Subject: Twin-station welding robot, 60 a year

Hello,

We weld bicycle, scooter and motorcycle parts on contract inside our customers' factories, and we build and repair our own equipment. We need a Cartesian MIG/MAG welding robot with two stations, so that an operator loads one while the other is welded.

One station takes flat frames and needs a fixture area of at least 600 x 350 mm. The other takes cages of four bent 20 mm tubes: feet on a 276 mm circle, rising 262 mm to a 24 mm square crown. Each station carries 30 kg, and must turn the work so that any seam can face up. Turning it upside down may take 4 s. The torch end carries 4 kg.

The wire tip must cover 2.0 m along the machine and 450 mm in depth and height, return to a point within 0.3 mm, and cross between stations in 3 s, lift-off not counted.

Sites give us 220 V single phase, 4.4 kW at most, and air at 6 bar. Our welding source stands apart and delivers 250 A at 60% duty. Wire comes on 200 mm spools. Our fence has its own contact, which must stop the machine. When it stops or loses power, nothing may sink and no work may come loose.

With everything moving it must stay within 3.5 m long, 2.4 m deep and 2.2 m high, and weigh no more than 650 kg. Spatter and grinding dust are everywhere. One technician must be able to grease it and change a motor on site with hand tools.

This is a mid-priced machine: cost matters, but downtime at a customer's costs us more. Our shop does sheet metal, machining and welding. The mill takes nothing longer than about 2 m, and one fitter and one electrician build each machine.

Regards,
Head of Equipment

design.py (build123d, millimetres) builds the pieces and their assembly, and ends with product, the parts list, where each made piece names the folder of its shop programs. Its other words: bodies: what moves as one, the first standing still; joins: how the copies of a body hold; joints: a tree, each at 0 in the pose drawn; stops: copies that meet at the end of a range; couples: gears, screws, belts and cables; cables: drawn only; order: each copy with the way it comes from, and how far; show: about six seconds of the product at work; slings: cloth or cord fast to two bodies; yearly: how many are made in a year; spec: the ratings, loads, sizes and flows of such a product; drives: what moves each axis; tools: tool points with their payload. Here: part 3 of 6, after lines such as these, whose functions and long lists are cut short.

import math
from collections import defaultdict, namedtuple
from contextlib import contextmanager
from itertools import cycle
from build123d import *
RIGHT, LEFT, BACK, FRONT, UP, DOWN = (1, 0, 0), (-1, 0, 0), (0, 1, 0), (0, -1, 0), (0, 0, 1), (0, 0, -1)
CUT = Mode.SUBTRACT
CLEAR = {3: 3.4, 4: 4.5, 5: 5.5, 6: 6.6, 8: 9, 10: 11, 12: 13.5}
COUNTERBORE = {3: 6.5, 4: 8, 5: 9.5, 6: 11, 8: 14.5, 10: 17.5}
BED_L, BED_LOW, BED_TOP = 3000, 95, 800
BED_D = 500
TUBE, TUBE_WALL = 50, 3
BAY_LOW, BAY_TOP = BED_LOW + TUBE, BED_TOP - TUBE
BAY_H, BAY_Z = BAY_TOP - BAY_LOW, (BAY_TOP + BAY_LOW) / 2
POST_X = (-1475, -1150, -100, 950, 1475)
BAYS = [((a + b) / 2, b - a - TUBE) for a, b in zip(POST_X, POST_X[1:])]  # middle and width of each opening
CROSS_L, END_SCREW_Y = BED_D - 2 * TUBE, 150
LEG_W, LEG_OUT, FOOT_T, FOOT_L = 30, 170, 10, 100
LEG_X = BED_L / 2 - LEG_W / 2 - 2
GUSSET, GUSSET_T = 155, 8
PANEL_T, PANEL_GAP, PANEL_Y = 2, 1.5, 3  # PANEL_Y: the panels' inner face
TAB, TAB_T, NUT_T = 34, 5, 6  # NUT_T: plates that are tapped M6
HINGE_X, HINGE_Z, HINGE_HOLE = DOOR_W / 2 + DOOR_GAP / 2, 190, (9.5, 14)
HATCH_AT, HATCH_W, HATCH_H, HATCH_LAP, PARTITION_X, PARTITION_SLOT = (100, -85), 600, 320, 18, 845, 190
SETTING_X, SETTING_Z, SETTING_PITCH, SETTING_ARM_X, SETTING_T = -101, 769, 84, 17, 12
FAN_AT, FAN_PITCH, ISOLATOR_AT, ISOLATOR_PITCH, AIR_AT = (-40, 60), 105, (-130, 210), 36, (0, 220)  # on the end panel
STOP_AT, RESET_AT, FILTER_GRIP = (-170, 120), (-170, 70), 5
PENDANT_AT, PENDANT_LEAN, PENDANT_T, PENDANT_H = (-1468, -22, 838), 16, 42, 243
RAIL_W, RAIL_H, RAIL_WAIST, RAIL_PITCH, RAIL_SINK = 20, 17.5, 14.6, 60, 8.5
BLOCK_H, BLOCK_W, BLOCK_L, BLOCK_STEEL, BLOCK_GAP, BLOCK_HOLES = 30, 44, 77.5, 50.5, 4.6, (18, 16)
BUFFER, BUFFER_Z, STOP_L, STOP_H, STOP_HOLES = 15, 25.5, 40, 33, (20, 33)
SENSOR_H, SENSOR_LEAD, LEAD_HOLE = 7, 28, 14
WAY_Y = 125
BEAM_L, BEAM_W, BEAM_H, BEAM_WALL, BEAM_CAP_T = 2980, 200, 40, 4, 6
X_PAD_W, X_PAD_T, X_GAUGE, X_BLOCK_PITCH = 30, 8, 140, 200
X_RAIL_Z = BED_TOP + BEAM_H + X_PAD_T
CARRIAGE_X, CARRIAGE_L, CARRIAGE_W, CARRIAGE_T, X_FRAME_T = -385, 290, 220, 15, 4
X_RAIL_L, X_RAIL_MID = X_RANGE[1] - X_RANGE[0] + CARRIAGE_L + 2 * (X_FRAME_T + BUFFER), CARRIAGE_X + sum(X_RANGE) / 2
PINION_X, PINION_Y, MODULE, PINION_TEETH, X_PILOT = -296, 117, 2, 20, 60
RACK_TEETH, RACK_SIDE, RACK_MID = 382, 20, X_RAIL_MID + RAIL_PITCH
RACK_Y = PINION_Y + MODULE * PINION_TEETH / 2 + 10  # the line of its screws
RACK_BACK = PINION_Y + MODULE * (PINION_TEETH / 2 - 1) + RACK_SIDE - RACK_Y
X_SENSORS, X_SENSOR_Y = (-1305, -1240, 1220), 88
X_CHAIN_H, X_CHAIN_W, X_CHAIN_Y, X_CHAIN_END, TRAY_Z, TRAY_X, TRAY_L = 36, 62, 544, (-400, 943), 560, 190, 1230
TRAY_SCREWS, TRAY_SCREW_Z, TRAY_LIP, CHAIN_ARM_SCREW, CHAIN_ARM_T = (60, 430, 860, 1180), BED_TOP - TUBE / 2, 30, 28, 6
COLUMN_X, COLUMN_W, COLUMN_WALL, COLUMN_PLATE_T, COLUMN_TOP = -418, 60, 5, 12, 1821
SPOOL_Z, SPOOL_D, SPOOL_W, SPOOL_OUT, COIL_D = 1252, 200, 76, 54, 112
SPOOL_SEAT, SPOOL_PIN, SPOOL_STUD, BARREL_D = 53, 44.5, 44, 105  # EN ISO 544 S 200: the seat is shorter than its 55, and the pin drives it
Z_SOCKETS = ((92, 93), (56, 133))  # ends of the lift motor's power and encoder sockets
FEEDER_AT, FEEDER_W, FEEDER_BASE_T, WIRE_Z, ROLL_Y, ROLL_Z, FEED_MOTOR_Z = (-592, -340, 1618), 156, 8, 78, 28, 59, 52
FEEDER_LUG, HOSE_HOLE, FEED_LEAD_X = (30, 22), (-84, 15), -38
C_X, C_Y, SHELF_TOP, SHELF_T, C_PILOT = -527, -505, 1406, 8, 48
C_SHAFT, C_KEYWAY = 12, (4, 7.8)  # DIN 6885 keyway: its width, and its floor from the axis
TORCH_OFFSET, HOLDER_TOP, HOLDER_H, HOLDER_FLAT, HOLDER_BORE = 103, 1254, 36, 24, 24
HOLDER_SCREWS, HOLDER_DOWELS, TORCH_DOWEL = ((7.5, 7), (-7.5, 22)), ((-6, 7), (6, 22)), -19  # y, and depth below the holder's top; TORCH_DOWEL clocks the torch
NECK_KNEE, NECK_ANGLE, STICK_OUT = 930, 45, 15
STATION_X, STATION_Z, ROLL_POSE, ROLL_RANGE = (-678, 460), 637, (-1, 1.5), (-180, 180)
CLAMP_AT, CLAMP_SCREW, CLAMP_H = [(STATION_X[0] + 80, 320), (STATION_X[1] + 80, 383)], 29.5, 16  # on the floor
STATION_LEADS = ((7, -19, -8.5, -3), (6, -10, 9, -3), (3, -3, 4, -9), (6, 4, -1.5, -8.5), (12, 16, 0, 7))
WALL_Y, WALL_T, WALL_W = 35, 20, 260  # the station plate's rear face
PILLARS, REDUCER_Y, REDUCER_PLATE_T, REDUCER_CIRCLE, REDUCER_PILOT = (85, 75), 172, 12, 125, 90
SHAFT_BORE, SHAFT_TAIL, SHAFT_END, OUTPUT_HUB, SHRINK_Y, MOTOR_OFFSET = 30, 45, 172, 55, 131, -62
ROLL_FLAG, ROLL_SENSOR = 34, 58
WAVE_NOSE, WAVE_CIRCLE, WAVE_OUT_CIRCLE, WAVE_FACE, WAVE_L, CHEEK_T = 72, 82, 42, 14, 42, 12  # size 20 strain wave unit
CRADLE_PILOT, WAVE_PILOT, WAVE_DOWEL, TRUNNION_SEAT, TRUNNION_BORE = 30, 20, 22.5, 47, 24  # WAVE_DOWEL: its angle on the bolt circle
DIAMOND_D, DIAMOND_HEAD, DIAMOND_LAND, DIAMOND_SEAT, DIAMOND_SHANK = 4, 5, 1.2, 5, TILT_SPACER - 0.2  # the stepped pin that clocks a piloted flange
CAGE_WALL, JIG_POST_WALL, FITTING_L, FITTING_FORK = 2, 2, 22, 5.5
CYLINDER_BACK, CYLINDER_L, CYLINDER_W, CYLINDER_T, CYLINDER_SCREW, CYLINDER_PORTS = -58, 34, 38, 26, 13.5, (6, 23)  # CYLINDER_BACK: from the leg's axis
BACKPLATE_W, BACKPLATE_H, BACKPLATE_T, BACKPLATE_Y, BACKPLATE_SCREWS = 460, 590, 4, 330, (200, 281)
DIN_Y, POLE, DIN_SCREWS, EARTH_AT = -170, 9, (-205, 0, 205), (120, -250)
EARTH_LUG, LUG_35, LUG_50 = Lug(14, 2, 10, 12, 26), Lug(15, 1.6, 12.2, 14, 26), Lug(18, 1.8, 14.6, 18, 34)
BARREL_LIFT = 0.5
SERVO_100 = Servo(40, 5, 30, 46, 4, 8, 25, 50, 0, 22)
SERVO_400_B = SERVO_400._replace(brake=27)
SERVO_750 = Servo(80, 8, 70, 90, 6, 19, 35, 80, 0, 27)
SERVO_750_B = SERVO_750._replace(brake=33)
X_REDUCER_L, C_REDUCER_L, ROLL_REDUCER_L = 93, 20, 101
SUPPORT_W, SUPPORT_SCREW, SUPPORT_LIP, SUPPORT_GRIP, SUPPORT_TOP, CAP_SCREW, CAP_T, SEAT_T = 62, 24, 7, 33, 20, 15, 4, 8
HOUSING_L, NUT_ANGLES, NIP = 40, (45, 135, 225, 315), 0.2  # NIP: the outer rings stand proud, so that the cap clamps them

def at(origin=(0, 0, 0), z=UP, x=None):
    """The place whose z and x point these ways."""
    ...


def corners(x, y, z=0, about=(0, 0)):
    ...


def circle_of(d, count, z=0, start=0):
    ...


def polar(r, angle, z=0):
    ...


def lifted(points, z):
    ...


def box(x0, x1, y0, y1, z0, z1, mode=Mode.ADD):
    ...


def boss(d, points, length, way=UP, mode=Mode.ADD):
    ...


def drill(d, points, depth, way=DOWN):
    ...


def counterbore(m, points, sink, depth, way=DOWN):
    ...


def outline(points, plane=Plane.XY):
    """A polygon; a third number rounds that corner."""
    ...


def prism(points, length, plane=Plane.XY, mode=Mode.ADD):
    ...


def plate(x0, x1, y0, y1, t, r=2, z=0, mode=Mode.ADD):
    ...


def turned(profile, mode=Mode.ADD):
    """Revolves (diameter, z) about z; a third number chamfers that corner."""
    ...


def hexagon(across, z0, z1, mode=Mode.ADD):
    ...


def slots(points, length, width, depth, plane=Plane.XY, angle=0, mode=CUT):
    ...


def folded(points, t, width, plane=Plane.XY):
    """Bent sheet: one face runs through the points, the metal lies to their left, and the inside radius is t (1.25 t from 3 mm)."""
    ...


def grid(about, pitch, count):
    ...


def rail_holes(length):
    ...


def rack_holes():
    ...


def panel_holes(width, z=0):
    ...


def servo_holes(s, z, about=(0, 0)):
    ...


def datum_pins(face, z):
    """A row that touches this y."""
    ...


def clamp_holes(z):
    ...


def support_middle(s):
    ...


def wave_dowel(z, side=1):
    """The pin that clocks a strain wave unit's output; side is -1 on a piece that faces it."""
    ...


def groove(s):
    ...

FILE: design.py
def make_fan_nut():  # ISO 10511 M4
    with BuildPart() as p:
        hexagon(7, 0, 3.2)
        turned([(0, 3.2), (6.6, 3.2), (5.6, 5), (0, 5)])
        drill(4, [(0, 0, 5)], 5)
    return p.part


def make_grease_ring():
    """Turns with the rear cone; its lip runs on the cup, and keeps grease in and dust out."""
    with BuildPart() as p:
        turned([(50.1, 0), (70, 0), (86.4, -2), (86.4, -4.7), (87, -4.7), (87, -1.75), (70, 0.3), (50.1, 0.3)])
    return p.part


def make_cable_clamp():
    """Grips a station's leads side by side."""
    with BuildPart() as p:
        box(-7, 7, -CLAMP_SCREW - 4.5, CLAMP_SCREW + 4.5, 0, 4)
        box(-7, 7, 4.5 - CLAMP_SCREW, CLAMP_SCREW - 4.5, 0, CLAMP_H)
        for d, y, *_ in STATION_LEADS:
            drill(d + 0.2, [(-7, y, CLAMP_H / 2)], 14, RIGHT)
        drill(CLEAR[4], [(0, s * CLAMP_SCREW, 4) for s in (-1, 1)], 4)
    return p.part


def make_cable_lug(s):
    start, end = -s.palm / 2, s.neck + 3
    with BuildPart() as p:
        slots([((start + end) / 2, 0)], end - start, s.palm, s.thick, mode=Mode.ADD)
        boss(s.barrel, [(s.neck, 0, s.barrel / 2 + BARREL_LIFT)], s.length - s.neck, RIGHT)
        drill(6.4, [(0, 0, s.thick)], s.thick)
    return p.part


# ---------------------------------------------------------------- guides, screws, rack, bellows and chains

def rail_bar(length, play, mode=Mode.ADD):
    w, n, h = RAIL_W / 2 + play, RAIL_WAIST / 2 + play, RAIL_H
    half = [(w, -play), (w, h * 0.45), (n, h * 0.58), (n, h * 0.68), (w, h * 0.8), (w, h * 0.95 + play), (w - h * 0.05, h + play)]
    prism(half + [(-y, z) for y, z in half[::-1]], length, Plane.YZ.offset(-length / 2), mode)


def make_rail(length):
    with BuildPart() as p:
        rail_bar(length, 0)
        holes = [(x, 0, RAIL_H) for x in rail_holes(length)]
        drill(6, holes, RAIL_H)
        drill(COUNTERBORE[5], holes, RAIL_SINK)
    return p.part


def grease_nipple(point, way):
    boss(3.5, [point], 4, way)
    with Locations(Vector(point) + Vector(way) * 4.5):
        Sphere(2.5)


def make_guide_block():
    with BuildPart() as p:
        box(-BLOCK_STEEL / 2, BLOCK_STEEL / 2, -BLOCK_W / 2, BLOCK_W / 2, BLOCK_GAP, BLOCK_H)
        box(-BLOCK_L / 2, BLOCK_L / 2, 0.7 - BLOCK_W / 2, BLOCK_W / 2 - 0.7, BLOCK_GAP, BLOCK_H - 1.3)  # end caps
        grease_nipple(((BLOCK_STEEL + BLOCK_L) / 4, BLOCK_W / 2 - 0.7, BLOCK_H - 7), BACK)
        rail_bar(BLOCK_L, 0.15, CUT)
        drill(5, corners(*BLOCK_HOLES, BLOCK_H), 6)
    return p.part


def make_rack():
    pitch, flank = math.pi * MODULE, math.tan(math.radians(20))
    line, start = PINION_Y + MODULE * PINION_TEETH / 2 - RACK_Y, -RACK_TEETH * pitch / 2
    tooth = [(s * (pitch / 4 - 0.05 + y * flank), line + y) for s, y in ((-1, 1.25 * MODULE), (-1, -MODULE), (1, -MODULE), (1, 1.25 * MODULE))]
    teeth = [(start + (k + 0.5) * pitch + x, y) for k in range(RACK_TEETH) for x, y in tooth]
    back = line - MODULE + RACK_SIDE
    with BuildPart() as p:
        prism([(start, back), (start, tooth[0][1]), *teeth, (-start, tooth[0][1]), (-start, back)], RACK_SIDE)
        counterbore(5, [(x, 0, RACK_SIDE) for x in rack_holes()], 7, RACK_SIDE)
    return p.part


def make_pinion():
    pitch_r = MODULE * PINION_TEETH / 2
    base, root = pitch_r * math.cos(math.radians(20)), pitch_r - 1.25 * MODULE

    def flank(r, side, tooth):
        involute = lambda a: math.tan(a) - a
        half = (math.pi * MODULE / 4 - 0.05) / pitch_r + involute(math.radians(20)) - involute(math.acos(min(base / r, 1)))
        return polar(r, 360 * tooth / PINION_TEETH + side * math.degrees(half))

    with BuildPart() as p:
        with BuildSketch():
            with BuildLine():
                for k in range(PINION_TEETH):
                    for s in (-1, 1):
                        Line(flank(root, s, k), flank(base, s, k))
                        ThreePointArc(flank(base, s, k), flank(pitch_r, s, k), flank(pitch_r + MODULE, s, k))
                    Line(flank(pitch_r + MODULE, -1, k), flank(pitch_r + MODULE, 1, k))
                    Line(flank(root, 1, k), flank(root, -1, k + 1))
            make_face()
        extrude(amount=20)
        boss(34, [(0, 0, 20)], 12)
        drill(20, [(0, 0, 32)], 32)
        box(0, 12.8, -3, 3, 0, 32, CUT)
        drill(5, [(-17, 0, 26)], 8, RIGHT)
    return p.part


def make_ball_screw(s):
    """The fixed bearings seat on the shoulder at z = 0; the thread is plain."""
    journal, clip = -2 * s.width - 12, s.length + s.width
    with BuildPart() as p:
        turned([(0, journal - s.end_l), (s.end, journal - s.end_l, 0.5), (s.end, journal), (s.journal, journal, 0.5), (s.journal, 0), (s.d, 0, 0.3), (s.d, s.length, 0.3), (s.journal, s.length),
                (s.journal, clip), (groove(s), clip), (groove(s), clip + 1.1), (s.journal, clip + 1.1), (s.journal, clip + 4, 0.5), (0, clip + 4)])
    return p.part


def make_ball_nut(s):
    with BuildPart() as p:
        turned([(s.d + 0.4, -10), (s.flange, -10), (s.flange, 0), (s.nut - 0.02, 0), (s.nut - 0.02, s.nut_l - 10, 0.8), (s.d + 0.4, s.nut_l - 10)])
        box(-s.flange, s.flange, -s.flat / 2, s.flat / 2, -10, s.nut_l, Mode.INTERSECT)
        drill(CLEAR[s.screw], [polar(s.circle / 2, a) for a in (0, 180, *NUT_ANGLES)], 10)
        grease_nipple(polar(s.circle / 2, 20, -10), DOWN)
    return p.part


def make_coupling(s, motor):
    """Jaw coupling with two slit clamp hubs."""
    d, length = s.coupling
    with BuildPart() as p:
        turned([(s.end, 0, 0.4), (d, 0, 1), (d, 0.4 * length), (d - 2, 0.4 * length), (d - 2, 0.6 * length), (d, 0.6 * length), (d, length, 1), (motor.shaft, length, 0.4), (motor.shaft, 0.55 * length), (0, 0.55 * length), (0, 0.45 * length), (s.end, 0.45 * length)])
        for z in (0, 0.7 * length):
            box(0, d, -0.5, 0.5, z, z + 0.3 * length, CUT)
            drill(6, [(0.36 * d, d / 2, z + 0.15 * length)], 0.3 * d, FRONT)
    return p.part


def make_bellows(start, end, folds, half, high, deep):
    """Folded cloth of U section along x."""
    with BuildPart() as p:
        sections = []
        for k in range(2 * folds + 1):
            w, h = half - deep * (k % 2), high - deep * (k % 2)
            side = [(w - 1, h - 1), (w - 1, 0), (w, 0), (w, h)]
            sections.append(outline(side + [(-y, z) for y, z in side[::-1]], Plane.YZ.offset((end - start) * k / (2 * folds))))
        loft(sections, ruled=True)
    return p.part


def make_drag_chain(pins, high, wide, screws, divider=None):
    """Side links with pivot caps, and a cross bar above and below each; the end links have a screwed floor. Walls of 1.5"""
    links = [Pos((a + b) / 2) * Rot(0, 0, math.degrees(math.atan2((b - a).Y, (b - a).X))) for a, b in zip(pins, pins[1:])]
    pitch, t = (pins[1] - pins[0]).length, 1.5
    with BuildPart() as p:
        with BuildSketch(Plane.XY.offset(wide / 2 - t)):
            with Locations(*links):
                Rectangle(pitch - 1.5, high)
            with Locations(*pins):
                Circle(0.42 * high)
        extrude(amount=t)
        boss(high / 3, [(q.X, q.Y, wide / 2) for q in pins], 0.8)
        mirror(about=Plane.XY)
        floors = [link * Pos(0, side * (high - t) / 2) for link, (side, _) in zip((links[0], links[-1]), screws)]
        with Locations(*floors, *[link * Pos(0, s * (high - t) / 2) for link in links[1:-1] for s in (-1, 1)]):
            Box(0.42 * pitch, t, wide - t)
        if divider:
            with Locations(*[link * Pos(0, 0, -divider) for link in links[1:-1:2]]):
                Box(0.42 * pitch, high - t, t)
        with Locations(*[floor * Pos(0, 0, s * (wide / 2 - edge)) * Rot(90, 0, 0) for floor, (_, edge) in zip(floors, screws) for s in (-1, 1)]):
            Cylinder(CLEAR[4] / 2, t, mode=CUT)
    return p.part


def make_proximity_switch():
    with BuildPart() as p:
        plate(-8, 20, -6, 6, SENSOR_H, 1.5)
        counterbore(3, [(0, 0, SENSOR_H)], 3, SENSOR_H)
    return p.part


# ---------------------------------------------------------------- motors and reducers: the mounting face is z = 0, the output points down

def servo_section(s, z0, z1):
    """A square whose corners are hollowed for the flange screws."""
    h, n = s.flange / 2, s.circle / 2 / math.sqrt(2) - s.screw
    corner = [(h, n - 1), (n + 1, n - 1), (n - 1, n + 1), (n - 1, h)]
    prism([tuple(Vector(*q).rotate(Axis.Z, a))[:2] for a in (0, 90, 180, 270) for q in corner], z1 - z0, Plane.XY.offset(z0))


def servo_plugs(s):
    """Where the power and the encoder lead leave."""
    return (s.flange / 2 + 12, 0, s.body - 12), (s.flange / 2 + 12, 0, s.body + s.brake + s.encoder / 2)

def make_servo_stator(s):
    h, core = s.flange / 2, s.flange / 2 + 1
    with BuildPart() as p:
        plate(-h, h, -h, h, s.thick, s.flange / 20)
        servo_section(s, s.thick, s.body)
        turned([(0, 0), (0, -3), (s.pilot - 0.02, -3, 0.5), (s.pilot - 0.02, 0)])
        if s.flange < 100:
            box(h, h + 12, -8, 8, s.body - 20, s.body - 4)  # keyed power plug
        else:
            with PolarLocations(h, 4):  # cooling grooves
                with Locations(*[(0, y, (s.body + s.thick + 4) / 2) for y in (-24, -16, 16, 24)]):
                    Box(4, 3, s.body - s.thick - 4, mode=CUT)
            boss(28, [(h + 13, -12, s.body - 14)], 24, BACK)  # capped spare socket
        drill(CLEAR[s.screw], servo_holes(s, s.thick), s.thick)
        turned([(0, -3), (s.shaft + 0.1, -3), (s.shaft + 0.1, 12), (core, 12), (core, s.body - 10), (s.shaft + 0.1, s.body - 10), (s.shaft + 0.1, s.body), (0, s.body)], CUT)
    return p.part


def make_servo_rotor(s):
    with BuildPart() as p:
        turned([(0, -s.reach), (s.shaft, -s.reach, 0.5), (s.shaft, 12.1), (s.flange / 2, 12.1), (s.flange / 2, s.body - 10.1), (s.shaft, s.body - 10.1), (s.shaft, s.body + s.brake + 6), (0, s.body + s.brake + 6)])
    return p.part


def make_servo_brake(s):
    with BuildPart() as p:
        servo_section(s, s.body, s.body + s.brake)
        if s.flange >= 100:
            boss(18, [(s.flange / 2, 0, Z_SOCKETS[0][1])], Z_SOCKETS[0][0] - s.flange / 2, RIGHT)  # power socket
            boss(26, [(s.flange / 2, 0, Z_SOCKETS[0][1])], 30, RIGHT)
            boss(7, corners(28, 28, s.body + s.brake), 4)  # heads of the tie screws
        drill(s.shaft + 0.4, [(0, 0, s.body)], s.brake, UP)
    return p.part


def make_servo_encoder(s):
    z, h = s.body + s.brake, s.flange / 2
    with BuildPart() as p:
        if s.flange < 100:
            servo_section(s, z, z + s.encoder)
            chamfer(p.edges().group_by(Axis.Z)[-1], 1)
            box(h, h + 12, -7, 7, z + s.encoder / 2 - 7, z + s.encoder / 2 + 7)  # keyed encoder plug
        else:
            turned([(0, z), (66, z), (66, z + 4), (63, z + 4), (60, z + s.encoder, 3), (0, z + s.encoder)])
            with Locations((0, 0, z + 18)):
                with PolarLocations(31.5, 14):  # ribs
                    Box(4, 6, 24, mode=CUT)
            box(20, 46, -16, 16, z + 4, z + 36)
            boss(18, [(46, 0, z + 20)], 10, RIGHT)
        drill(s.shaft + 0.4, [(0, 0, z)], 7, UP)
    return p.part


def make_elbow_plug():
    with BuildPart() as p:
        with BuildLine(Plane.XZ):
            FilletPolyline((0, 14), (0, 42), (34, 42), radius=14)
        with BuildSketch(Plane.XY.offset(14)):
            Circle(11)
        sweep()
        turned([(18, 0), (27, 0, 1), (27, 10, 1), (23, 10), (23, 13), (26, 13), (26, 20, 1), (0, 20), (0, 8), (18, 8)])
        boss(25, [(24, 0, 42)], 10, RIGHT)
    return p.part


def motor_seat(s, z0, z1, x=0):
    plate(x - s.flange / 2, x + s.flange / 2, -s.flange / 2, s.flange / 2, z1 - z0, s.flange / 20, z0)
    drill(s.pilot, [(x, 0, z1)], 3.5)
    drill(s.screw, servo_holes(s, z1, (x, 0)), 11)


def make_reducer_input(d, z0, z1, motor, top):
    """The clamp sleeve that grips the motor's shaft."""
    with BuildPart() as p:
        turned([(0, z0), (d, z0), (d, z1), (motor.shaft, z1, 0.5), (motor.shaft, top - motor.reach - 0.5), (0, top - motor.reach - 0.5)])
        box(0, d, -0.5, 0.5, z1 - 12, z1, CUT)
    return p.part


def make_x_reducer_case():
    with BuildPart() as p:
        turned([(0, -3), (X_PILOT - 0.02, -3, 0.5), (X_PILOT - 0.02, 0), (80, 0, 1), (80, 58), (0, 58)])
        motor_seat(SERVO_750, 58, X_REDUCER_L)
        turned([(0, -3), (25.1, -3), (25.1, 14), (56, 14), (56, 52), (32.1, 52), (32.1, 86), (22, 86), (22, X_REDUCER_L), (0, X_REDUCER_L)], CUT)
        drill(6, circle_of(70, 4, 0, 45), 12, UP)
    return p.part


def make_x_reducer_output():
    with BuildPart() as p:
        turned([(0, -43), (20, -43, 0.5), (20, -12), (25, -12), (25, 14.1), (55, 14.1), (55, 51.9), (0, 51.9)])
        box(0, 12.5, -3, 3, -40, -15)  # key
    return p.part


def make_c_reducer_case():
    with BuildPart() as p:
        turned([(0, -68), (47.9, -68, 1), (47.9, -58), (44, -56), (44, -22), (46, -22), (46, -14), (C_PILOT - 0.02, -14, 0.5), (C_PILOT - 0.02, 0), (70, 0), (70, 5), (0, 5)])
        motor_seat(SERVO_100, 5, C_REDUCER_L)
        turned([(0, -68), (17.1, -68), (17.1, -50), (30, -50), (30, -9), (16.1, -9), (16.1, 14), (10, 14), (10, C_REDUCER_L), (0, C_REDUCER_L)], CUT)
        drill(CLEAR[4], circle_of(60, 4, 5), 5)
        box(-23, -20, -6, 6, -56, -34)  # seat of the grease port's cover
        drill(3, [(-23, 0, -45)], 5, RIGHT)
    return p.part


def make_port_cover():
    with BuildPart() as p:
        plate(-6, 6, -11, 11, 8)
        counterbore(3, [(0, 0, 8)], 4, 8)
    return p.part


def make_c_reducer_output():
    with BuildPart() as p:
        turned([(5, -96), (C_SHAFT - 0.02, -96, 0.5), (C_SHAFT - 0.02, -77), (17, -77), (17, -49.9), (29, -49.9), (29, -9.1), (0, -9.1), (0, -84), (5, -84)])
        box(4, 7.5, -2, 2, -95, -79)  # key
    return p.part


def make_roll_reducer_case():
    """Hollow: the motor stands beside the axis, on a spur stage."""
    with BuildPart() as p:
        turned([(0, -10), (REDUCER_PILOT - 0.02, -10, 1), (REDUCER_PILOT - 0.02, 0), (145, 0, 1), (145, 62, 2), (120, 62), (120, 76, 2), (0, 76)])
        motor_seat(SERVO_750_B, 50, ROLL_REDUCER_L, MOTOR_OFFSET)
        turned([(0, -10), (80.1, -10), (80.1, 8), (101, 8), (101, 56), (36.1, 56), (36.1, 76), (0, 76)], CUT)
        drill(36.1, [(MOTOR_OFFSET, 0, 95)], 39)
        drill(22, [(MOTOR_OFFSET, 0, ROLL_REDUCER_L)], 7)
        drill(8, circle_of(REDUCER_CIRCLE, 6), 16, UP)
    return p.part


def make_roll_reducer_output():
    """Hub, output flange, and a cable tube with an eased mouth."""
    nose, bore = SHRINK_Y - 1 - REDUCER_Y - REDUCER_PLATE_T, SHAFT_TAIL - 0.05
    with BuildPart() as p:
        turned([(bore, nose, 1), (OUTPUT_HUB, nose, 0.5), (OUTPUT_HUB, -10), (80, -10), (80, 8.1), (100, 8.1), (100, 55.9), (36, 55.9), (36, 78), (SHAFT_BORE, 78, 2), (SHAFT_BORE, -10, 1), (bore, -10)])
        drill(6, [(ROLL_FLAG, 0, -10)], 8, UP)
    return p.part


def make_shrink_disc():
    """Eight screws draw two rings up a double cone, which squeezes the hub on to the shaft."""
    with BuildPart() as p:
        turned([(OUTPUT_HUB, 0, 0.5), (100, 0, 3), (100, 13), (60, 13), (60, 17), (100, 17), (100, 30, 3), (OUTPUT_HUB, 30, 0.5)])
        boss(6, circle_of(72, 8, 13), 4)
        with BuildSketch():
            with PolarLocations(36, 8):
                RegularPolygon(5, 6, major_radius=False)
        extrude(amount=-4)
    return p.part


def make_wave_case():
    with BuildPart() as p:
        turned([(0, -CHEEK_T), (WAVE_NOSE - 0.02, -CHEEK_T, 0.5), (WAVE_NOSE - 0.02, 0), (93, 0, 0.5), (93, 30, 0.5), (0, 30)])
        motor_seat(SERVO_400_B, 30, WAVE_L)
        turned([(0, -CHEEK_T), (56.1, -CHEEK_T), (56.1, -4), (64.1, 0), (56.1, 4), (56.1, 16), (50.2, 16), (50.2, 29), (26.1, 29), (26.1, 37), (16, 37), (16, WAVE_L), (0, WAVE_L)], CUT)
        drill(CLEAR[5], circle_of(WAVE_CIRCLE, 8, 30, 22.5), 30)
    return p.part


def make_wave_output():
    """Output flange, crossed roller track and flexspline."""
    with BuildPart() as p:
        turned([(0, 4 - WAVE_FACE), (WAVE_PILOT, 4 - WAVE_FACE), (WAVE_PILOT, -WAVE_FACE, 0.5), (56, -WAVE_FACE, 0.5), (56, -3.95), (63.9, 0), (56, 3.95), (56, 6), (50, 6), (50, 28), (48, 28), (48, 7), (0, 7)])
        drill(6, circle_of(WAVE_OUT_CIRCLE, 8, -WAVE_FACE), 12, UP)
        drill(DIAMOND_D, wave_dowel(-WAVE_FACE), 6, UP)
    return p.part


def make_wave_generator():
    with BuildPart() as p:
        turned([(14, 16), (47.9, 16), (47.9, 27), (26, 27), (26, 36.9), (14, 36.9, 0.5)])
        box(0, 14, -0.5, 0.5, 28, 37, CUT)
    return p.part


# ---------------------------------------------------------------- welding gear

def make_torch_body():
    """Shank, collision mount and boot, hanging from the holder's underside."""
    boot = [q for d, z in ((54, -33), (47, -43), (40, -53)) for q in ((d - 7, z + 4), (d, z), (d - 9, z - 4))]
    with BuildPart() as p:
        turned([(4, HOLDER_H + 14), (24, HOLDER_H + 14, 1), (24, HOLDER_H - 2), (HOLDER_BORE - 0.02, HOLDER_H - 2), (HOLDER_BORE - 0.02, 0), (62, 0, 3), (62, -26, 3), *boot, (34, -62), (39, -62, 1), (39, -79, 1), (23, -79), (23, -88, 1), (14, -88), (14, -70), (4, -70)])
        drill(4, [(TORCH_DOWEL, 0, 0)], 6)
    return p.part


def along_nozzle(length):
    """x and z from the neck's knee toward the wire tip."""
    return length * math.sin(math.radians(NECK_ANGLE)), -length * math.cos(math.radians(NECK_ANGLE))


def make_swan_neck():
    top = HOLDER_TOP - HOLDER_H - 70 - NECK_KNEE
    with BuildPart() as p:
        with BuildLine(Plane.XZ):
            FilletPolyline((0, top), (0, 0), along_nozzle(52), radius=60)
        with BuildSketch(Plane.XY.offset(top)):
            Circle(7)
            Circle(2, mode=CUT)
        sweep()
    return p.part


def make_gas_nozzle():
    with BuildPart() as p:
        turned([(14, 46), (16, 46), (16, 56), (14.5, 57), (14.5, 82), (19, 82, 1), (19, 92, 1), (16, 92), (16, 116), (12, 129), (10, 129), (13, 116), (13, 100), (6, 100), (6, 52), (14, 52)])
    return p.part


def make_contact_tip():
    end = TORCH_OFFSET / math.sin(math.radians(NECK_ANGLE)) - STICK_OUT
    with BuildPart() as p:
        turned([(1.4, 92), (6, 92), (6, 100), (8, 100), (8, end - 8), (4, end), (1.4, end)])
    return p.part


def make_cable_nut():
    """Draws the torch up against its holder, and carries the spring guard of its cable."""
    coils = [q for z in range(24, 120, 8) for q in ((25, z), (33 - z / 20, z + 2), (33 - z / 20, z + 4), (25, z + 6))]
    with BuildPart() as guard:
        turned([(0, 17), (25, 17), *coils, (25, 126), (0, 126)])
    with BuildPart() as p:
        add(Pos(0, 0, 20) * Rot(0, -13, 0) * Pos(0, 0, -20) * guard.part)
        turned([(0, 0), (36, 0, 1), (36, 20, 2), (0, 20)])
        drill(24, [(0, 0, 0)], 16, UP)
    return p.part


def make_feeder_housing():
    with BuildPart() as p:
        box(-22, -8, -62, 62, 0, 112)
        box(-22, 26, -56, 56, 0, 32)
        for s in (-1, 1):
            box(-8, 14, s * 50, s * 62, 32, 112)
            box(-8, 10, s * 6, s * 50, WIRE_Z + 16, 112)  # pressure arm with its roll
            boss(30, [(-6, s * ROLL_Y, WIRE_Z + 15.6)], 12, RIGHT)
            boss(10, [(10, s * ROLL_Y, WIRE_Z + 22)], 5, RIGHT)
        drill(2.5, [(0, -62, WIRE_Z)], 124, BACK)
        drill(12, [(0, -62, WIRE_Z)], 10, BACK)
        drill(6, [(0, s * 42, 112) for s in (-1, 1)], 12)
        drill(6, [(26, *FEEDER_LUG)], 12, LEFT)
        drill(10.1, [(-8, s * ROLL_Y, ROLL_Z) for s in (-1, 1)], 4, LEFT)
        drill(43, [(-12, s * ROLL_Y, ROLL_Z) for s in (-1, 1)], 7, LEFT)  # gear case
        drill(16, [(-12, 0, FEED_MOTOR_Z)], 10, LEFT)
        drill(6, [(0, s * 40, 0) for s in (-1, 1)], 14, UP)
    return p.part


def make_feed_motor():
    with BuildPart() as p:
        turned([(14.1, 0), (60, 0), (60, 20), (96, 22, 2), (96, 52, 4), (40, 52), (40, 62, 2), (0, 62), (0, 44), (81, 44), (81, 32), (14.1, 32)])
    return p.part


def make_feed_armature():
    with BuildPart() as p:
        turned([(0, -9.9), (14, -9.9), (14, 32.1), (80, 32.1), (80, 43.9), (0, 43.9)])
    return p.part


def make_feed_roll():
    with BuildPart() as p:
        turned([(0, -18.9), (42.5, -18.9), (42.5, -12.1), (10, -12.1), (10, -6), (37.6, -6), (37.6, -0.8), (36, 0), (37.6, 0.8), (37.6, 6), (18, 6), (18, 16, 2), (0, 16)])
    return p.part


def make_tension_knob():
    with BuildPart() as p:
        turned([(0, -10), (6, -10), (6, 0), (12, 0), (12, 16), (17, 19), (17, 39, 2), (0, 39)])
    return p.part


def make_torch_socket():
    with BuildPart() as p:
        hexagon(28, 0, 12)
        boss(24, [(0, 0, 12)], 12)
        boss(9, [(0, 10, 6)], 14, BACK)  # gas nipple
        boss(12, [(0, 0, 0)], 9, DOWN)
        drill(2.5, [(0, 0, 24)], 33)
    return p.part


def make_solenoid_valve():
    with BuildPart() as p:
        box(-12, 12, -10, 10, 0, 22)
        boss(20, [(0, 0, 22)], 22)
        drill(6, [(0, 0, 0)], 9, UP)
    return p.part


def make_clamp_valve():
    """A coil at each end of the spool, which stays where it was last put."""
    with BuildPart() as p:
        box(-18, 18, -10, 10, 0, 22)
        box(-42, 42, -8, 8, 2, 20)
        drill(6, [(0, 0, 0)], 9, UP)
    return p.part


def make_spool_axle():
    with BuildPart() as p:
        turned([(0, 10), (12, 10, 1), (12, 27), (32, 27), (32, 35), (58, 35), (58, 43), (32, 43), (32, 48), (20, 48), (20, 94), (30, 94), (30, 100), (0, 100)])
        hexagon(32, 27, 35)
        drill(9, circle_of(60, 10, 43), 8)  # grip of the brake ring
    return p.part


def make_spool_hub():
    end = SPOOL_OUT + SPOOL_SEAT
    with BuildPart() as p:
        turned([(20.1, 48), (64, 48), (64, SPOOL_OUT), (50, SPOOL_OUT), (50, end, 1), (20, end), (20, end + SPOOL_STUD, 1), (0, end + SPOOL_STUD), (0, 101), (31, 101), (31, 94), (20.1, 94)])
        plate(20, SPOOL_PIN + 8, -9, 9, SPOOL_OUT - 48, 6, 48)
        boss(9.5, [(SPOOL_PIN, 0, SPOOL_OUT)], 12)
    return p.part


def make_spool_nut():
    with BuildPart() as p:
        turned([(20, 0), (62, 0), (62, 3), (24, 4), (24, 8), (32, 8), (32, 21, 3), (20, 21)])
        drill(6, circle_of(35, 8, 21), 13)
    return p.part


def make_reel():  # flange, bore and pin hole as EN ISO 544 S 200, but wider
    with BuildPart() as p:
        turned([(50.5, 0), (SPOOL_D, 0), (SPOOL_D, 3.5), (BARREL_D, 3.5), (BARREL_D, SPOOL_W - 3.5), (SPOOL_D, SPOOL_W - 3.5), (SPOOL_D, SPOOL_W), (50.5, SPOOL_W)])
        drill(10, [(SPOOL_PIN, 0, 0)], 16, UP)
    return p.part


def make_wire_coil():
    turns = [(COIL_D - k % 2, 3.5 + (SPOOL_W - 7) * k / 46) for k in range(47)]
    with BuildPart() as p:
        turned([(BARREL_D, 3.5), *turns, (BARREL_D, SPOOL_W - 3.5)])
    return p.part


def make_conduit_inlet():
    with BuildPart() as p:
        turned([(3, -10), (8, -10, 0.6), (8, 0), (14, 0), (14, 16, 1), (11, 16), (9, 74), (3, 74)])
    return p.part


# ---------------------------------------------------------------- jig fittings

def make_swing_clamp():
    with BuildPart() as p:
        plate(-17, 17, -22, 22, 22, 3)
        turned([(0, 22), (28, 22), (28, 40, 2), (0, 40)])
        drill(12, [(0, 0, 40)], 30)
        drill(CLEAR[5], [(s * 12, s * 17, 22) for s in (-1, 1)], 22)
    return p.part


def make_swing_clamp_arm():
    with BuildPart() as p:
        boss(12, [(0, 0, 10)], 52)
        plate(-7, 7, -58, 12, 11, 3, 46)
        boss(8, [(0, -50, 26)], 38)
    return p.part


def cylinder_ports():
    return [(x, -CYLINDER_W / 2, 0) for x in CYLINDER_PORTS]


def cylinder_screws(z):
    return [(CYLINDER_L / 2, s * CYLINDER_SCREW, z) for s in (-1, 1)]


def make_clamp_cylinder():
    """The rod runs along x."""
    with BuildPart() as p:
        with BuildSketch(Plane.YZ):
            RectangleRounded(CYLINDER_W, CYLINDER_T, 2)
        extrude(amount=CYLINDER_L)
        drill(10.05, [(CYLINDER_L, 0, 0)], CYLINDER_L - 3, LEFT)
        drill(5, cylinder_ports(), 6, BACK)
        counterbore(4, cylinder_screws(-CYLINDER_T / 2), 6.5, CYLINDER_T, UP)
    return p.part


def make_clamp_rod():
    with BuildPart() as p:
        turned([(0, 0), (10, 0), (10, 32), (16, 32), (16, 38, 1), (0, 38)])
    return p.part


def make_air_fitting(fork):
    """Push-in fitting; a forked one passes the air on to the next cylinder."""
    with BuildPart() as p:
        turned([(0, 5), (5, 5, 0.5), (5, 0), (8, 0), (8, -10), (10, -10), (10, -FITTING_L), (0, -FITTING_L)])
        if fork:
            slots([(0, 0)], 2 * fork + 11, 11, FITTING_L - 10, Plane.XY.offset(-FITTING_L), 90, Mode.ADD)
    return p.part


def make_hand_valve():
    with BuildPart() as p:
        plate(-13, 13, -26, 26, 20)
        turned([(0, 20), (18, 20), (15, 30), (19, 36), (10, 42), (8, 44), (12, 72, 2), (0, 72)])
        boss(11, [(13, 0, 10)], 20, RIGHT)
        drill(CLEAR[4], [(0, s * 20, 20) for s in (-1, 1)], 20)
    return p.part


def make_air_manifold():
    with BuildPart() as p:
        turned([(0, -8), (6, -8), (6, 0), (24, 0), (24, 26, 2), (0, 26)])
    return p.part


def make_air_regulator():
    with BuildPart() as p:
        plate(-20, 20, -53, 53, 3)
        plate(-20, 20, -8, 24, 62, 4)
        boss(34, [(0, -8, 42)], 34, FRONT)
        boss(28, [(0, 24, 42)], 16, BACK)
        boss(22, [(0, 8, 62)], 12)  # knob of the exhaust valve
        drill(CLEAR[4], [(0, s * 46, 3) for s in (-1, 1)], 3)
    return p.part


# ---------------------------------------------------------------- door fittings, pendant and control gear

def make_hinge_leaf(side):
    """The fixed leaf (side 1) has the outer knuckles and the pin; the axis is y, 3 above the seat."""
    with BuildPart() as p:
        plate(*sorted((side * 3.3, side * 15)), -21, 21, 2, 1)
        for y, length in ((-21, 12), (9, 12)) if side > 0 else ((-8.9, 17.8),):
            boss(6, [(0, y, 3.2)], length, BACK)
            box(0, side * 5, y, y + length, 0.4, 2)
        if side > 0:
            boss(3, [(0, -20, 3.2)], 40, BACK)
        else:
            drill(3.1, [(0, -20, 3.2)], 40, BACK)
        drill(CLEAR[4], [(side * HINGE_HOLE[0], k * HINGE_HOLE[1], 2) for k in (-1, 1)], 2)
    return p.part


def make_latch_case():
    with BuildPart() as p:
        slots([(0, -16)], 72, 23, 6, angle=90, mode=Mode.ADD)
        fillet(p.edges().group_by(Axis.Z)[-1], 2)
        slots([(0, -29)], 34, 13, 3, Plane.XY.offset(3), 90)  # finger recess
        boss(19, [(0, 0, 0)], 12, DOWN)
        drill(10.1, [(0, 0, 6)], 18)
    return p.part


def make_latch_spindle():
    with BuildPart() as p:
        turned([(0, -14), (14, -14), (14, -12.1), (10, -12.1), (10, 6), (15, 6), (15, 9, 1), (0, 9)])
        box(-1.5, 1.5, -7, 7, 9, 16)
        box(-4, 4, -4, 4, -17, -14)
    return p.part


def make_latch_cam():
    with BuildPart() as p:
        folded([(9, -14), (-22, -14), (-34, -2.1), (-48, -2.1)], 2.5, 16, Plane.XZ.offset(-8))
        box(-4, 4, -4, 4, -17, -14, CUT)
    return p.part


def make_hex_nut(m, across, high):
    with BuildPart() as p:
        hexagon(across, 0, high)
        drill(m, [(0, 0, high)], high)
    return p.part


def make_cable_gland():
    with BuildPart() as p:
        turned([(0, -12), (25, -12), (25, 0), (27, 0), (27, 26, 4), (0, 26)])
        hexagon(29, 0, 5)
        hexagon(29, 10, 20)
        drill(16, [(0, 0, 26)], 38)
    return p.part


def make_grommet(d, t):
    with BuildPart() as p:
        turned([(d - 2, -2), (d + 4, -2), (d + 4, 0), (d, 0), (d, t), (d + 4, t), (d + 4, t + 2), (d - 2, t + 2)])
    return p.part


def make_blind_grommet():
    with BuildPart() as p:
        turned([(0, -1.5), (15, -1.5), (15, 0), (13, 0), (13, PANEL_T), (16, PANEL_T), (15, PANEL_T + 1), (0, PANEL_T + 1)])
    return p.part


def make_edge_trim():
    half = CROSS_L / 2 - 6
    with BuildPart() as p:
        box(-3, 3, -half, half, -2, 7)
        box(-PANEL_T / 2, PANEL_T / 2, -half, half, 0, 7, CUT)
    return p.part


def make_cable_tie():
    """Round a servo motor of 60 mm."""
    with BuildPart() as p:
        for (a, b), mode in (((31, 19.4), Mode.ADD), ((30, 18.8), CUT)):
            prism([tuple(Vector(*q).rotate(Axis.Z, turn))[:2] for turn in (0, 90, 180, 270) for q in ((a, b), (b, a))], 3.6, mode=mode)
        box(-35, -30.5, 6, 12, -1, 4.6)
    return p.part


def make_start_socket():
    with BuildPart() as p:
        plate(-13, 13, -13, 13, 2, 3)
        turned([(0, -14), (16, -14), (16, 2), (19, 2), (19, 15, 1.5), (0, 15)])
        with Locations((11, -21.5, 1)):
            Torus(9, 0.7)  # the cap's lanyard
        drill(CLEAR[3], corners(9.5, 9.5, 2), 2)
    return p.part


def make_pendant_case():
    half = [(37, -PENDANT_H, 8), (54, -230, 8), (56, -146, 14), (83, -118, 12), (80, 0, 12)]
    with BuildPart() as p:
        prism(half + [(-x, y, r) for x, y, r in half[::-1]], PENDANT_T)
        fillet(p.edges().group_by(Axis.Z)[-1] + p.edges().group_by(Axis.Z)[0], 5)
        plate(-26, 40, -10, 32, 14, 9, 12)  # handle
        plate(-18, 32, 0, 23, 14, 4, 12, CUT)
        prism([(-76, -122), (-82, -126), (-80, -215, 8), (-52, -232), (-50, -225), (-73, -211, 5)], 22, Plane.XY.offset(10))  # hand strap
        plate(-65, 65, -112, -36, 2, 3, PENDANT_T - 2, CUT)
        plate(-44, 44, -222, -126, 1, 4, PENDANT_T - 1, CUT)
        drill(16, [(x, -17, PENDANT_T) for x in (-35, 36)], 12)
    return p.part


def make_pendant_display():
    with BuildPart() as p:
        plate(-65, 65, -112, -36, 1.5, 3, PENDANT_T - 2)
    return p.part


def make_pendant_keypad():
    keys = grid((19.5, -180), (13, 12), (3, 6)) + grid((-19.5, -198), (13, 12), (3, 3))
    with BuildPart() as p:
        plate(-44, 44, -222, -126, 1, 4, PENDANT_T - 1)
        with Locations(*lifted(keys, PENDANT_T)):
            Box(11, 10, 2)
        boss(10, lifted(grid((0, -135), (13, 0), (6, 1)), PENDANT_T), 1)
        boss(36, [(-20, -161, PENDANT_T)], 1)
        boss(12, [(-20, -161, PENDANT_T)], 2)
    return p.part


def make_stop_button():
    with BuildPart() as p:
        turned([(0, -12), (16, -12), (16, 0), (30, 0), (30, 2), (14, 2), (14, 10), (24, 10), (24, 20, 3), (0, 20)])
    return p.part


def make_reset_button():
    with BuildPart() as p:
        turned([(0, -12), (16, -12), (16, 0), (20, 0), (20, 5, 1), (14, 5), (14, 7, 1), (0, 7)])
    return p.part


def make_key_switch():
    with BuildPart() as p:
        turned([(0, -12), (16, -12), (16, 5, 1.5), (0, 5)])
        box(-1, 1, -4, 4, 0, 5, CUT)
    return p.part


def make_servo_drive():
    with BuildPart() as p:
        plate(-22, 22, -92, 92, 4)
        plate(-22, 22, -78, 78, 150)
        with Locations(*[(-22, 0, z) for z in range(14, 70, 10)]):  # heat sink
            Box(16, 160, 5, mode=CUT)
        for y, length in ((-52, 36), (-10, 28), (24, 20), (54, 24), (73, 8)):  # plugs for supply, motor, encoder, bus and safe torque off
            box(-8, 8, y - length / 2, y + length / 2, 150, 164)
        drill(CLEAR[4], [(0, s * 85, 4) for s in (-1, 1)], 4)
    return p.part


def make_motion_controller():
    with BuildPart() as p:
        plate(-108, 108, -60, 60, 4)
        plate(-95, 95, -60, 60, 45, 4)
        for y in (-48, 48):
            box(-85, 85, y - 6, y + 6, 45, 57)
        drill(CLEAR[4], corners(102, 45, 4), 4)
    return p.part


def make_mounting_rail():  # EN 60715, 35 x 7.5
    half = [(13.5, 0), (13.5, 6.5), (17.5, 6.5), (17.5, 7.5), (12.5, 7.5), (12.5, 1)]
    with BuildPart() as p:
        prism(half + [(-y, z) for y, z in half[::-1]], 440, Plane.YZ.offset(-220))
        drill(CLEAR[4], [(x, 0, 1) for x in DIN_SCREWS], 1)
    return p.part


def make_rail_device(wide, high, deep):
    """A housing with terminal shoulders, and a foot that clips over the mounting rail."""
    half = [(17.6, 7.5), (17.6, 6.4), (17, 6.4), (17.8, 4), (18.8, 4), (18.8, 18), (20.5, 18), (20.5, 4), (high / 2, 4), (high / 2, deep - 18), (22.5, deep - 18), (22.5, deep)]
    with BuildPart() as p:
        prism(half + [(-y, z) for y, z in half[::-1]], wide, Plane.YZ.offset(-wide / 2))
        drill(5, lifted(grid((0, 0), (POLE, high - 14), (wide // POLE, 2)), deep - 18), 6)
    return p.part


def make_fan():
    with BuildPart() as p:
        plate(-60, 60, -60, 60, 25, 6)
        turned([(44, 0), (116, 0), (116, 25), (44, 25)], CUT)
        with Locations((0, 0, 12.5)):
            with PolarLocations(39.5, 7):
                Box(38, 24, 1.5, rotation=(40, 0, 0))
        drill(CLEAR[4], corners(FAN_PITCH / 2, FAN_PITCH / 2, 25), 25)
    return p.part


def make_filter_guard():
    """A louvred frame with a mat behind the louvres."""
    with BuildPart() as p:
        plate(-63, 63, -63, 63, 10, 6)
        plate(-46, 46, -46, 46, 2, mode=CUT)
        slots(grid((0, 0), (46, 9), (2, 10)), 42, 7, 3, Plane.XY.offset(7))
        counterbore(4, corners(FAN_PITCH / 2, FAN_PITCH / 2, 10), 10 - FILTER_GRIP, 10)
    return p.part


def make_isolator():
    with BuildPart() as p:
        plate(-26, 26, -26, 26, 60, 4, -60)
        boss(8, [(0, 0, 0)], 12)
        drill(4, corners(ISOLATOR_PITCH / 2, ISOLATOR_PITCH / 2), 8)
    return p.part


def make_isolator_handle():
    with BuildPart() as p:
        plate(-32, 32, -32, 32, 4, 5)
        turned([(0, 4), (38, 4), (36, 14, 1), (0, 14)])
        plate(-5, 5, -22, 22, 16, 3, 14)
        drill(8, [(0, 0, 0)], 10, UP)
        drill(CLEAR[4], corners(ISOLATOR_PITCH / 2, ISOLATOR_PITCH / 2, 4), 4)
    return p.part


# ---------------------------------------------------------------- where each copy goes, in the order of assembly

PLACES, BODIES, JOINS, ORDER = defaultdict(list), defaultdict(list, bed=[]), [], []
BENCHES = [ORDER]


class Link:
    """Sets copies on one body; places and directions are given in its frame."""

    def __init__(self, body, frame=Location()):
        self.body, self.frame = body, frame

    def on(self, place=Location(), body=None):
        return Link(body or self.body, self.frame * place)

    def point(self, p=(0, 0, 0)):
        return [round(v, 4) for v in (self.frame * Pos(*p)).position]

    def way(self, v=UP):
        return [round(c, 7) for c in (self.frame * Pos(*v)).position - self.frame.position]

    def add(self, name, *places):
        first = len(PLACES[name]) + 1
        PLACES[name] += [self.frame * (p if isinstance(p, Location) else Pos(*p)) for p in places or [Location()]]
        names = [f"{name}-{k}" for k in range(first, len(PLACES[name]) + 1)]
        BODIES[self.body] += names
        return names

    def step(self, names, way=UP, travel=100, **words):
        move = words or {"from": self.way(way), "travel": travel}
        BENCHES[-1].append({"put": names, **(move if BENCHES[-1] else {})})
        return names

    def put(self, name, places=(), way=UP, travel=100, **joins):
        """One step; weld=[...], press=[...] and so on join each copy to its partner."""
        names = self.step(self.add(name, *places), way, travel)
        for how, partners in joins.items():
            join(how, names, partners)
        return names

    def screws(self, kind, m, length, points, way=UP, singly=False):
        for group in [[p] for p in points] if singly else [points]:
            self.put(f"{kind} screw M{m}x{length}", [at(p, way) for p in group], way, length + 1)

    def via(self, *points):
        """Corners of a cable's way; a fourth number is the radius there."""
        return [(self.body, Vector(self.point(p[:3])), sum(p[3:])) for p in points]

    @contextmanager
    def bench(self, name, way=UP, travel=300, **words):
        """What is put inside is built aside, and goes in as one."""
        BENCHES.append([])
        yield
        ORDER.append({"group": name, "steps": BENCHES.pop()})
        self.step(["@" + name], way, travel, **words)


def join(how, names, partners):
    JOINS.extend([a, b, how] for a, b in zip(names, cycle(partners)))


def fit_servo(link, name, s, rotor, screw_length):
    """The motor goes on along its shaft, and four screws hold it."""
    case = link.add(f"{name} stator") + (link.add(f"{name} brake") if s.brake else []) + link.add(f"{name} encoder")
    shaft = link.on(body=rotor).add(f"{name} rotor")
    link.step(case + shaft, UP, s.reach + 2)
    link.screws("Cap", s.screw, screw_length, servo_holes(s, s.thick), singly=True)
    return shaft


def both_sides(gauge, x=0):
    """Places on the two rails of a slide, each with its y outward."""
    return [at((x, s * gauge / 2, 0), UP, (s, 0, 0)) for s in (-1, 1)]


def fit_guides(link, axis, slider, length, gauge, middle, pitch, run_off):
    """Two rails along x, and four blocks slid on over their ends."""
    link.put(f"{axis} rail", [(0, s * gauge / 2, 0) for s in (-1, 1)])
    link.screws("Cap", 5, 16, [(x, s * gauge / 2, RAIL_H - RAIL_SINK) for s in (-1, 1) for x in rail_holes(length)])
    for x in (middle - run_off * pitch / 2, middle + run_off * pitch / 2):
        blocks = link.on(body=slider).add(f"{axis} guide block", *both_sides(gauge, x))
        link.step(blocks, path=[link.way((run_off * (length + BLOCK_L + 4) / 2 - x, 0, 0)), link.way((0, 0, 120))])


def fit_stops(link, length, gauge):
    for s in (-1, 1):
        end = link.on(at((s * length / 2, -gauge / 2, 0), UP, (s, 0, 0)))
        with end.bench(f"stop {len(PLACES['Stop block']) + 1}", UP, 60):
            end.put("Stop block")
            end.put("Buffer", [at((0, 0, BUFFER_Z), LEFT)], LEFT, 10)
        end.screws("Cap", 5, 30, [(x, 0, STOP_H - 10) for x in STOP_HOLES])


def fit_switch(link, wall=0, name="Proximity switch"):
    if wall:
        link.put("Lead grommet" if wall < COLUMN_WALL else "Long lead grommet", [(-SENSOR_LEAD, 0, -wall)], UP, 60)
    link.put(name, travel=15)
    link.screws("Cap", 3, 8, [(0, 0, SENSOR_H - 3)])
    return link


def fit_lug(link, name="Cable lug", s=LUG_50):
    link.put(name, travel=15)
    link.screws("Button", 6, 10, [(0, 0, s.thick)])
    return link


def fit_nuts(link, m, points, way, sheet):
    link.put(f"Clinch nut M{m}", [at(p, way) for p in points], way, 10, press=sheet)


def fit_rivet_nuts(link, points, way, tubes):
    link.put("Rivet nut", [at(p, way) for p in points], way, 20, crimp=tubes)


def fit_glands(link, points, wall, side=1):
    """The domes stand on z = 0, on this side of it."""
    link.put("Cable gland", [at(p, (0, 0, side)) for p in lifted(points, 0)], (0, 0, side), 40)
    link.put("Gland nut", [at(p, (0, 0, -side)) for p in lifted(points, -side * wall)], (0, 0, -side), 40)


def fit_earth_lug(link):
    """The lug is locked between two nuts, on a stud that carries nothing else."""
    for name, z in (("Earth nut", 0), ("Earth lug", 5.2), ("Earth lock washer", 7.2), ("Earth nut", 7.9)):
        link.put(name, [(0, 0, z)], travel=20)
    return link.on(Pos(0, 0, 5.2))


def fit_earth(link, metal):
    link.put("Earth stud", travel=20, weld=metal)
    return fit_earth_lug(link.on(Pos(0, 0, 1)))


def support_places(s):
    return Location(), at((0, 0, s.length - 4), DOWN, LEFT)


def build_screw(link, axis, slider, s, nut_z):
    """Ball screw with its nut housing, both supports and the coupling; z runs from the fixed bearings along the thread."""
    turning, nut, face = link.on(body=f"{axis} screw"), link.on(Pos(0, 0, nut_z), slider), -2 * s.width
    screw = turning.add(f"{axis} ball screw")
    link.step(screw + nut.add(f"{axis} ball nut"))
    nut.put(f"{axis} nut housing", travel=s.length)
    nut.screws("Cap", s.screw, 20, [polar(s.circle / 2, a, -10) for a in NUT_ANGLES], DOWN)
    fixed = link.put(f"{axis} screw support", support_places(s)[:1], DOWN)
    link.put(f"{axis} screw support", support_places(s)[1:], UP)
    for kind, z, way in (("thrust", -s.width, DOWN), ("thrust", face, DOWN), ("tail", s.length, UP)):
        inner, outer = turning.add(f"{axis} {kind} bearing inner ring", (0, 0, z)), link.add(f"{axis} {kind} bearing outer ring", (0, 0, z))
        link.step(inner + outer, way)
        join("press", inner, screw)
    turning.put(f"{axis} circlip", [(0, 0, s.length + s.width)], UP, 20)
    turning.put(f"{axis} lock nut", [at((0, 0, face), DOWN)], DOWN)
    link.put(f"{axis} bearing cap", [at((0, 0, face), DOWN)], DOWN)
    link.screws("Cap", 4, 12, corners(CAP_SCREW, CAP_SCREW, face - CAP_T), DOWN)
    return turning.put(f"{axis} coupling", [at((0, 0, face - 12), DOWN)], DOWN, clamp=screw)


def support_seats(link, s, tube):
    link.put("Support seat", [place * at((0, -s.height - SEAT_T, support_middle(s)), BACK) for place in support_places(s)], BACK, weld=tube)


def fix_supports(link, s):
    for place in support_places(s):
        link.on(place).screws("Cap", 6, 40, [(k * SUPPORT_SCREW, SUPPORT_GRIP - s.height, support_middle(s)) for k in (-1, 1)], BACK)


def fit_wave_drive(link, axis, output):
    """Strain wave unit with its screws; `output` is the turning link's frame on the same seat."""
    generator = link.on(body=f"{axis} rotor").add("Wave generator")
    link.step(link.add("Wave case") + output.add("Wave output") + generator, path=[link.way((0, 0, 20)), link.way((-150, 0, 0))])
    link.screws("Cap", 5, 40, circle_of(WAVE_CIRCLE, 8, 30, 22.5), singly=True)
    return generator


def fit_diamond_pin(link, angle, z, way, flange):
    """Pressed in on the bench, its lands along the bolt circle: it clocks the flange, and leaves the centring to the pilot."""
    link.put("Diamond pin", [at(polar(WAVE_OUT_CIRCLE / 2, angle, z), way, polar(1, angle))], way, 20, press=flange)


bed, carriage, saddle, arm = Link("bed"), Link("carriage"), Link("saddle"), Link("arm")

# The bed weldment
RAIL_Z = (BED_LOW + TUBE / 2, BED_TOP - TUBE / 2)
rails = {}
for y, out, top_rail in ((TUBE / 2, FRONT, "Front top rail"), (BED_D - TUBE / 2, BACK, "Rear top rail")):
    low = bed.put("Bottom rail", [at((0, y, RAIL_Z[0]), DOWN)], out)
    ends = bed.put("Corner post", [at((s * POST_X[4], y, BAY_Z), (s, 0, 0), UP) for s in (-1, 1)], out, weld=low)
    posts = [n for x in POST_X[1:4] for n in bed.put("Middle post" if (x, out) == (POST_X[2], FRONT) else "Post", [at((x, y, BAY_LOW), out, UP)], out, weld=low)]
    top = bed.put(top_rail, [(0, y, RAIL_Z[1])])
    join("weld", ends + posts, top)
    rails[out] = (low, top, ends)
    if out == FRONT:
        cross = [bed.put("Cross tube", [at((x, BED_D / 2, z), RIGHT if x > 0 else LEFT) for x in POST_X], BACK, weld=rail) for z, rail in zip(RAIL_Z, (low, top))]
        cabinet_floor = bed.put("Cabinet floor", [(0, 0, BAY_LOW)], BACK, BED_D)
        join("weld", cross[0], cabinet_floor)
        fit_nuts(bed, 4, clamp_holes(BAY_LOW), DOWN, cabinet_floor)
        partition = bed.step(bed.add("Partition", at((PARTITION_X, 0, 0), RIGHT)), path=[[0, 0, 2.5], [0, BED_D, 0]])
    else:
        join("weld", cross[0], low)
        join("weld", cross[1], top)
    join("weld", partition, low)

join("weld", bed.put("Station plate", [at((x, WALL_Y - WALL_T, STATION_Z), BACK, LEFT) for x in STATION_X], FRONT, weld=rails[FRONT][0]), rails[FRONT][1])
for out, face in ((FRONT, bed), (BACK, bed.on(Pos(0, BED_D, 0) * Rot(0, 0, 180)))):
    low, top, ends = rails[out]
    sides = (-1, 1) if out == FRONT else (1, -1)
    riggers = face.put("Outrigger", [at((s * LEG_X, 0, RAIL_Z[0]), UP, FRONT) for s in sides], FRONT, weld=ends)
    legs = face.put("Leg", [at((s * LEG_X, TUBE / 2 - LEG_OUT, FOOT_T), FRONT, UP) for s in sides], FRONT, weld=riggers)
    face.put("Foot", [at((s * LEG_X, TUBE / 2 - LEG_OUT, 0), UP, (-s, 0, 0)) for s in sides], FRONT, weld=legs)
    join("weld", face.put("Leg gusset", [at((s * LEG_X + GUSSET_T / 2, 0, BAY_LOW), LEFT, FRONT) for s in sides], FRONT, 200, weld=riggers), ends)
    for rail, s in ((low, -1), (top, 1)):
        face.put("Panel tab", [at((sides[1] * (mid + x), PANEL_Y, BAY_Z + z), BACK) for mid, width in BAYS for x, z, _ in panel_holes(width) if s * z > 0], FRONT, weld=rail)
for s, tubes in zip((-1, 1), cross):
    join("weld", bed.put("Backplate bar", [at((BAYS[3][0], BACKPLATE_Y + BACKPLATE_T + NUT_T, BAY_Z + s * (BACKPLATE_SCREWS[1] + 26)), FRONT, (s, 0, 0))], UP, weld=tubes[3:4]), tubes[4:])
beam = bed.put("Way beam", [(0, WAY_Y, BED_TOP + BEAM_H / 2)], weld=rails[FRONT][1])
join("weld", cross[1] + partition, beam)
way_ends = [bed.on(at((s * BEAM_L / 2, WAY_Y, BED_TOP + BEAM_H / 2), (s, 0, 0), (0, s, 0))) for s in (-1, 1)]
for end in way_ends:
    end.put("Beam cap", weld=beam)
x_way = bed.on(Pos(X_RAIL_MID, WAY_Y, X_RAIL_Z))
rack_seat = bed.put("Rack seat", [(RACK_MID, RACK_Y, X_RAIL_Z)], weld=beam)
x_pads = x_way.put("X rail pad", both_sides(X_GAUGE), weld=beam)
join("weld", bed.put("Deck", [(0, WAY_Y + BEAM_W / 2, BED_TOP)], weld=rails[BACK][1]), cross[1][:1])
pendant = bed.on(Pos(*PENDANT_AT) * Rot(90 - PENDANT_LEAN, 0, 0))
with bed.bench("pendant cradle", FRONT):
    cradle = bed.put("Pendant cradle", [(POST_X[0], 0, BAY_TOP)])
    pendant.put("Cradle cheeks", way=DOWN, weld=cradle)
    web = bed.put("Cradle web", [(POST_X[0], 0, BAY_TOP)], LEFT, weld=cradle)
join("weld", cradle + web, rails[FRONT][2][:1])
bed.put("Setting pad", [at((SETTING_X, 0, SETTING_Z), FRONT)], FRONT, weld=rails[FRONT][1])
frame_earth = fit_earth(bed.on(at((1160, 220, BAY_LOW + PANEL_T), UP, LEFT)), cabinet_floor)
for s, k in ((-1, 0), (1, -1)):
    fit_rivet_nuts(bed, [(s * BED_L / 2, BED_D / 2 + y, z) for y in (-END_SCREW_Y, END_SCREW_Y) for z in RAIL_Z], (s, 0, 0), [tubes[k] for tubes in cross])
fit_rivet_nuts(bed, [(TRAY_X + x, BED_D, TRAY_SCREW_Z) for x in TRAY_SCREWS], BACK, rails[BACK][1])

# X guides, rack and switches
for side, pad in zip(both_sides(X_GAUGE), x_pads):
    x_way.on(side).put("Dowel 3x10", datum_pins(RAIL_W / 2, -7), travel=20, press=[pad])
bed.on(Pos(RACK_MID, RACK_Y, X_RAIL_Z)).put("Dowel 3x10", datum_pins(RACK_BACK, -7), travel=20, press=rack_seat)
fit_guides(x_way, "X", "carriage", X_RAIL_L, X_GAUGE, CARRIAGE_X - X_RAIL_MID, X_BLOCK_PITCH, -1)
fit_stops(x_way, X_RAIL_L, X_GAUGE)
bed.put("Rack", [(RACK_MID, RACK_Y, X_RAIL_Z)])
bed.screws("Cap", 5, 20, [(RACK_MID + x, RACK_Y, X_RAIL_Z + RACK_SIDE - 7) for x in rack_holes()])
x_switches = [fit_switch(bed.on(Pos(x, X_SENSOR_Y, BED_TOP + BEAM_H)), BEAM_WALL) for x in X_SENSORS]
bed.put("Lead grommet", [(x - SENSOR_LEAD, X_SENSOR_Y, BED_TOP) for x in X_SENSORS], DOWN, 20)
bed.put("Cable clamp", lifted(CLAMP_AT, BAY_LOW + PANEL_T), UP, 60)
bed.screws("Cap", 4, 8, clamp_holes(BAY_LOW + PANEL_T + 4), singly=True)
bed.put("Edge trim", [(PARTITION_X + PANEL_T / 2, BED_D / 2, PARTITION_SLOT)], DOWN, 15, clamp=partition)

# Roll spindles: z runs rearward, y down
spindles, roll_motors, roll_switches, stations = [], [], [], []
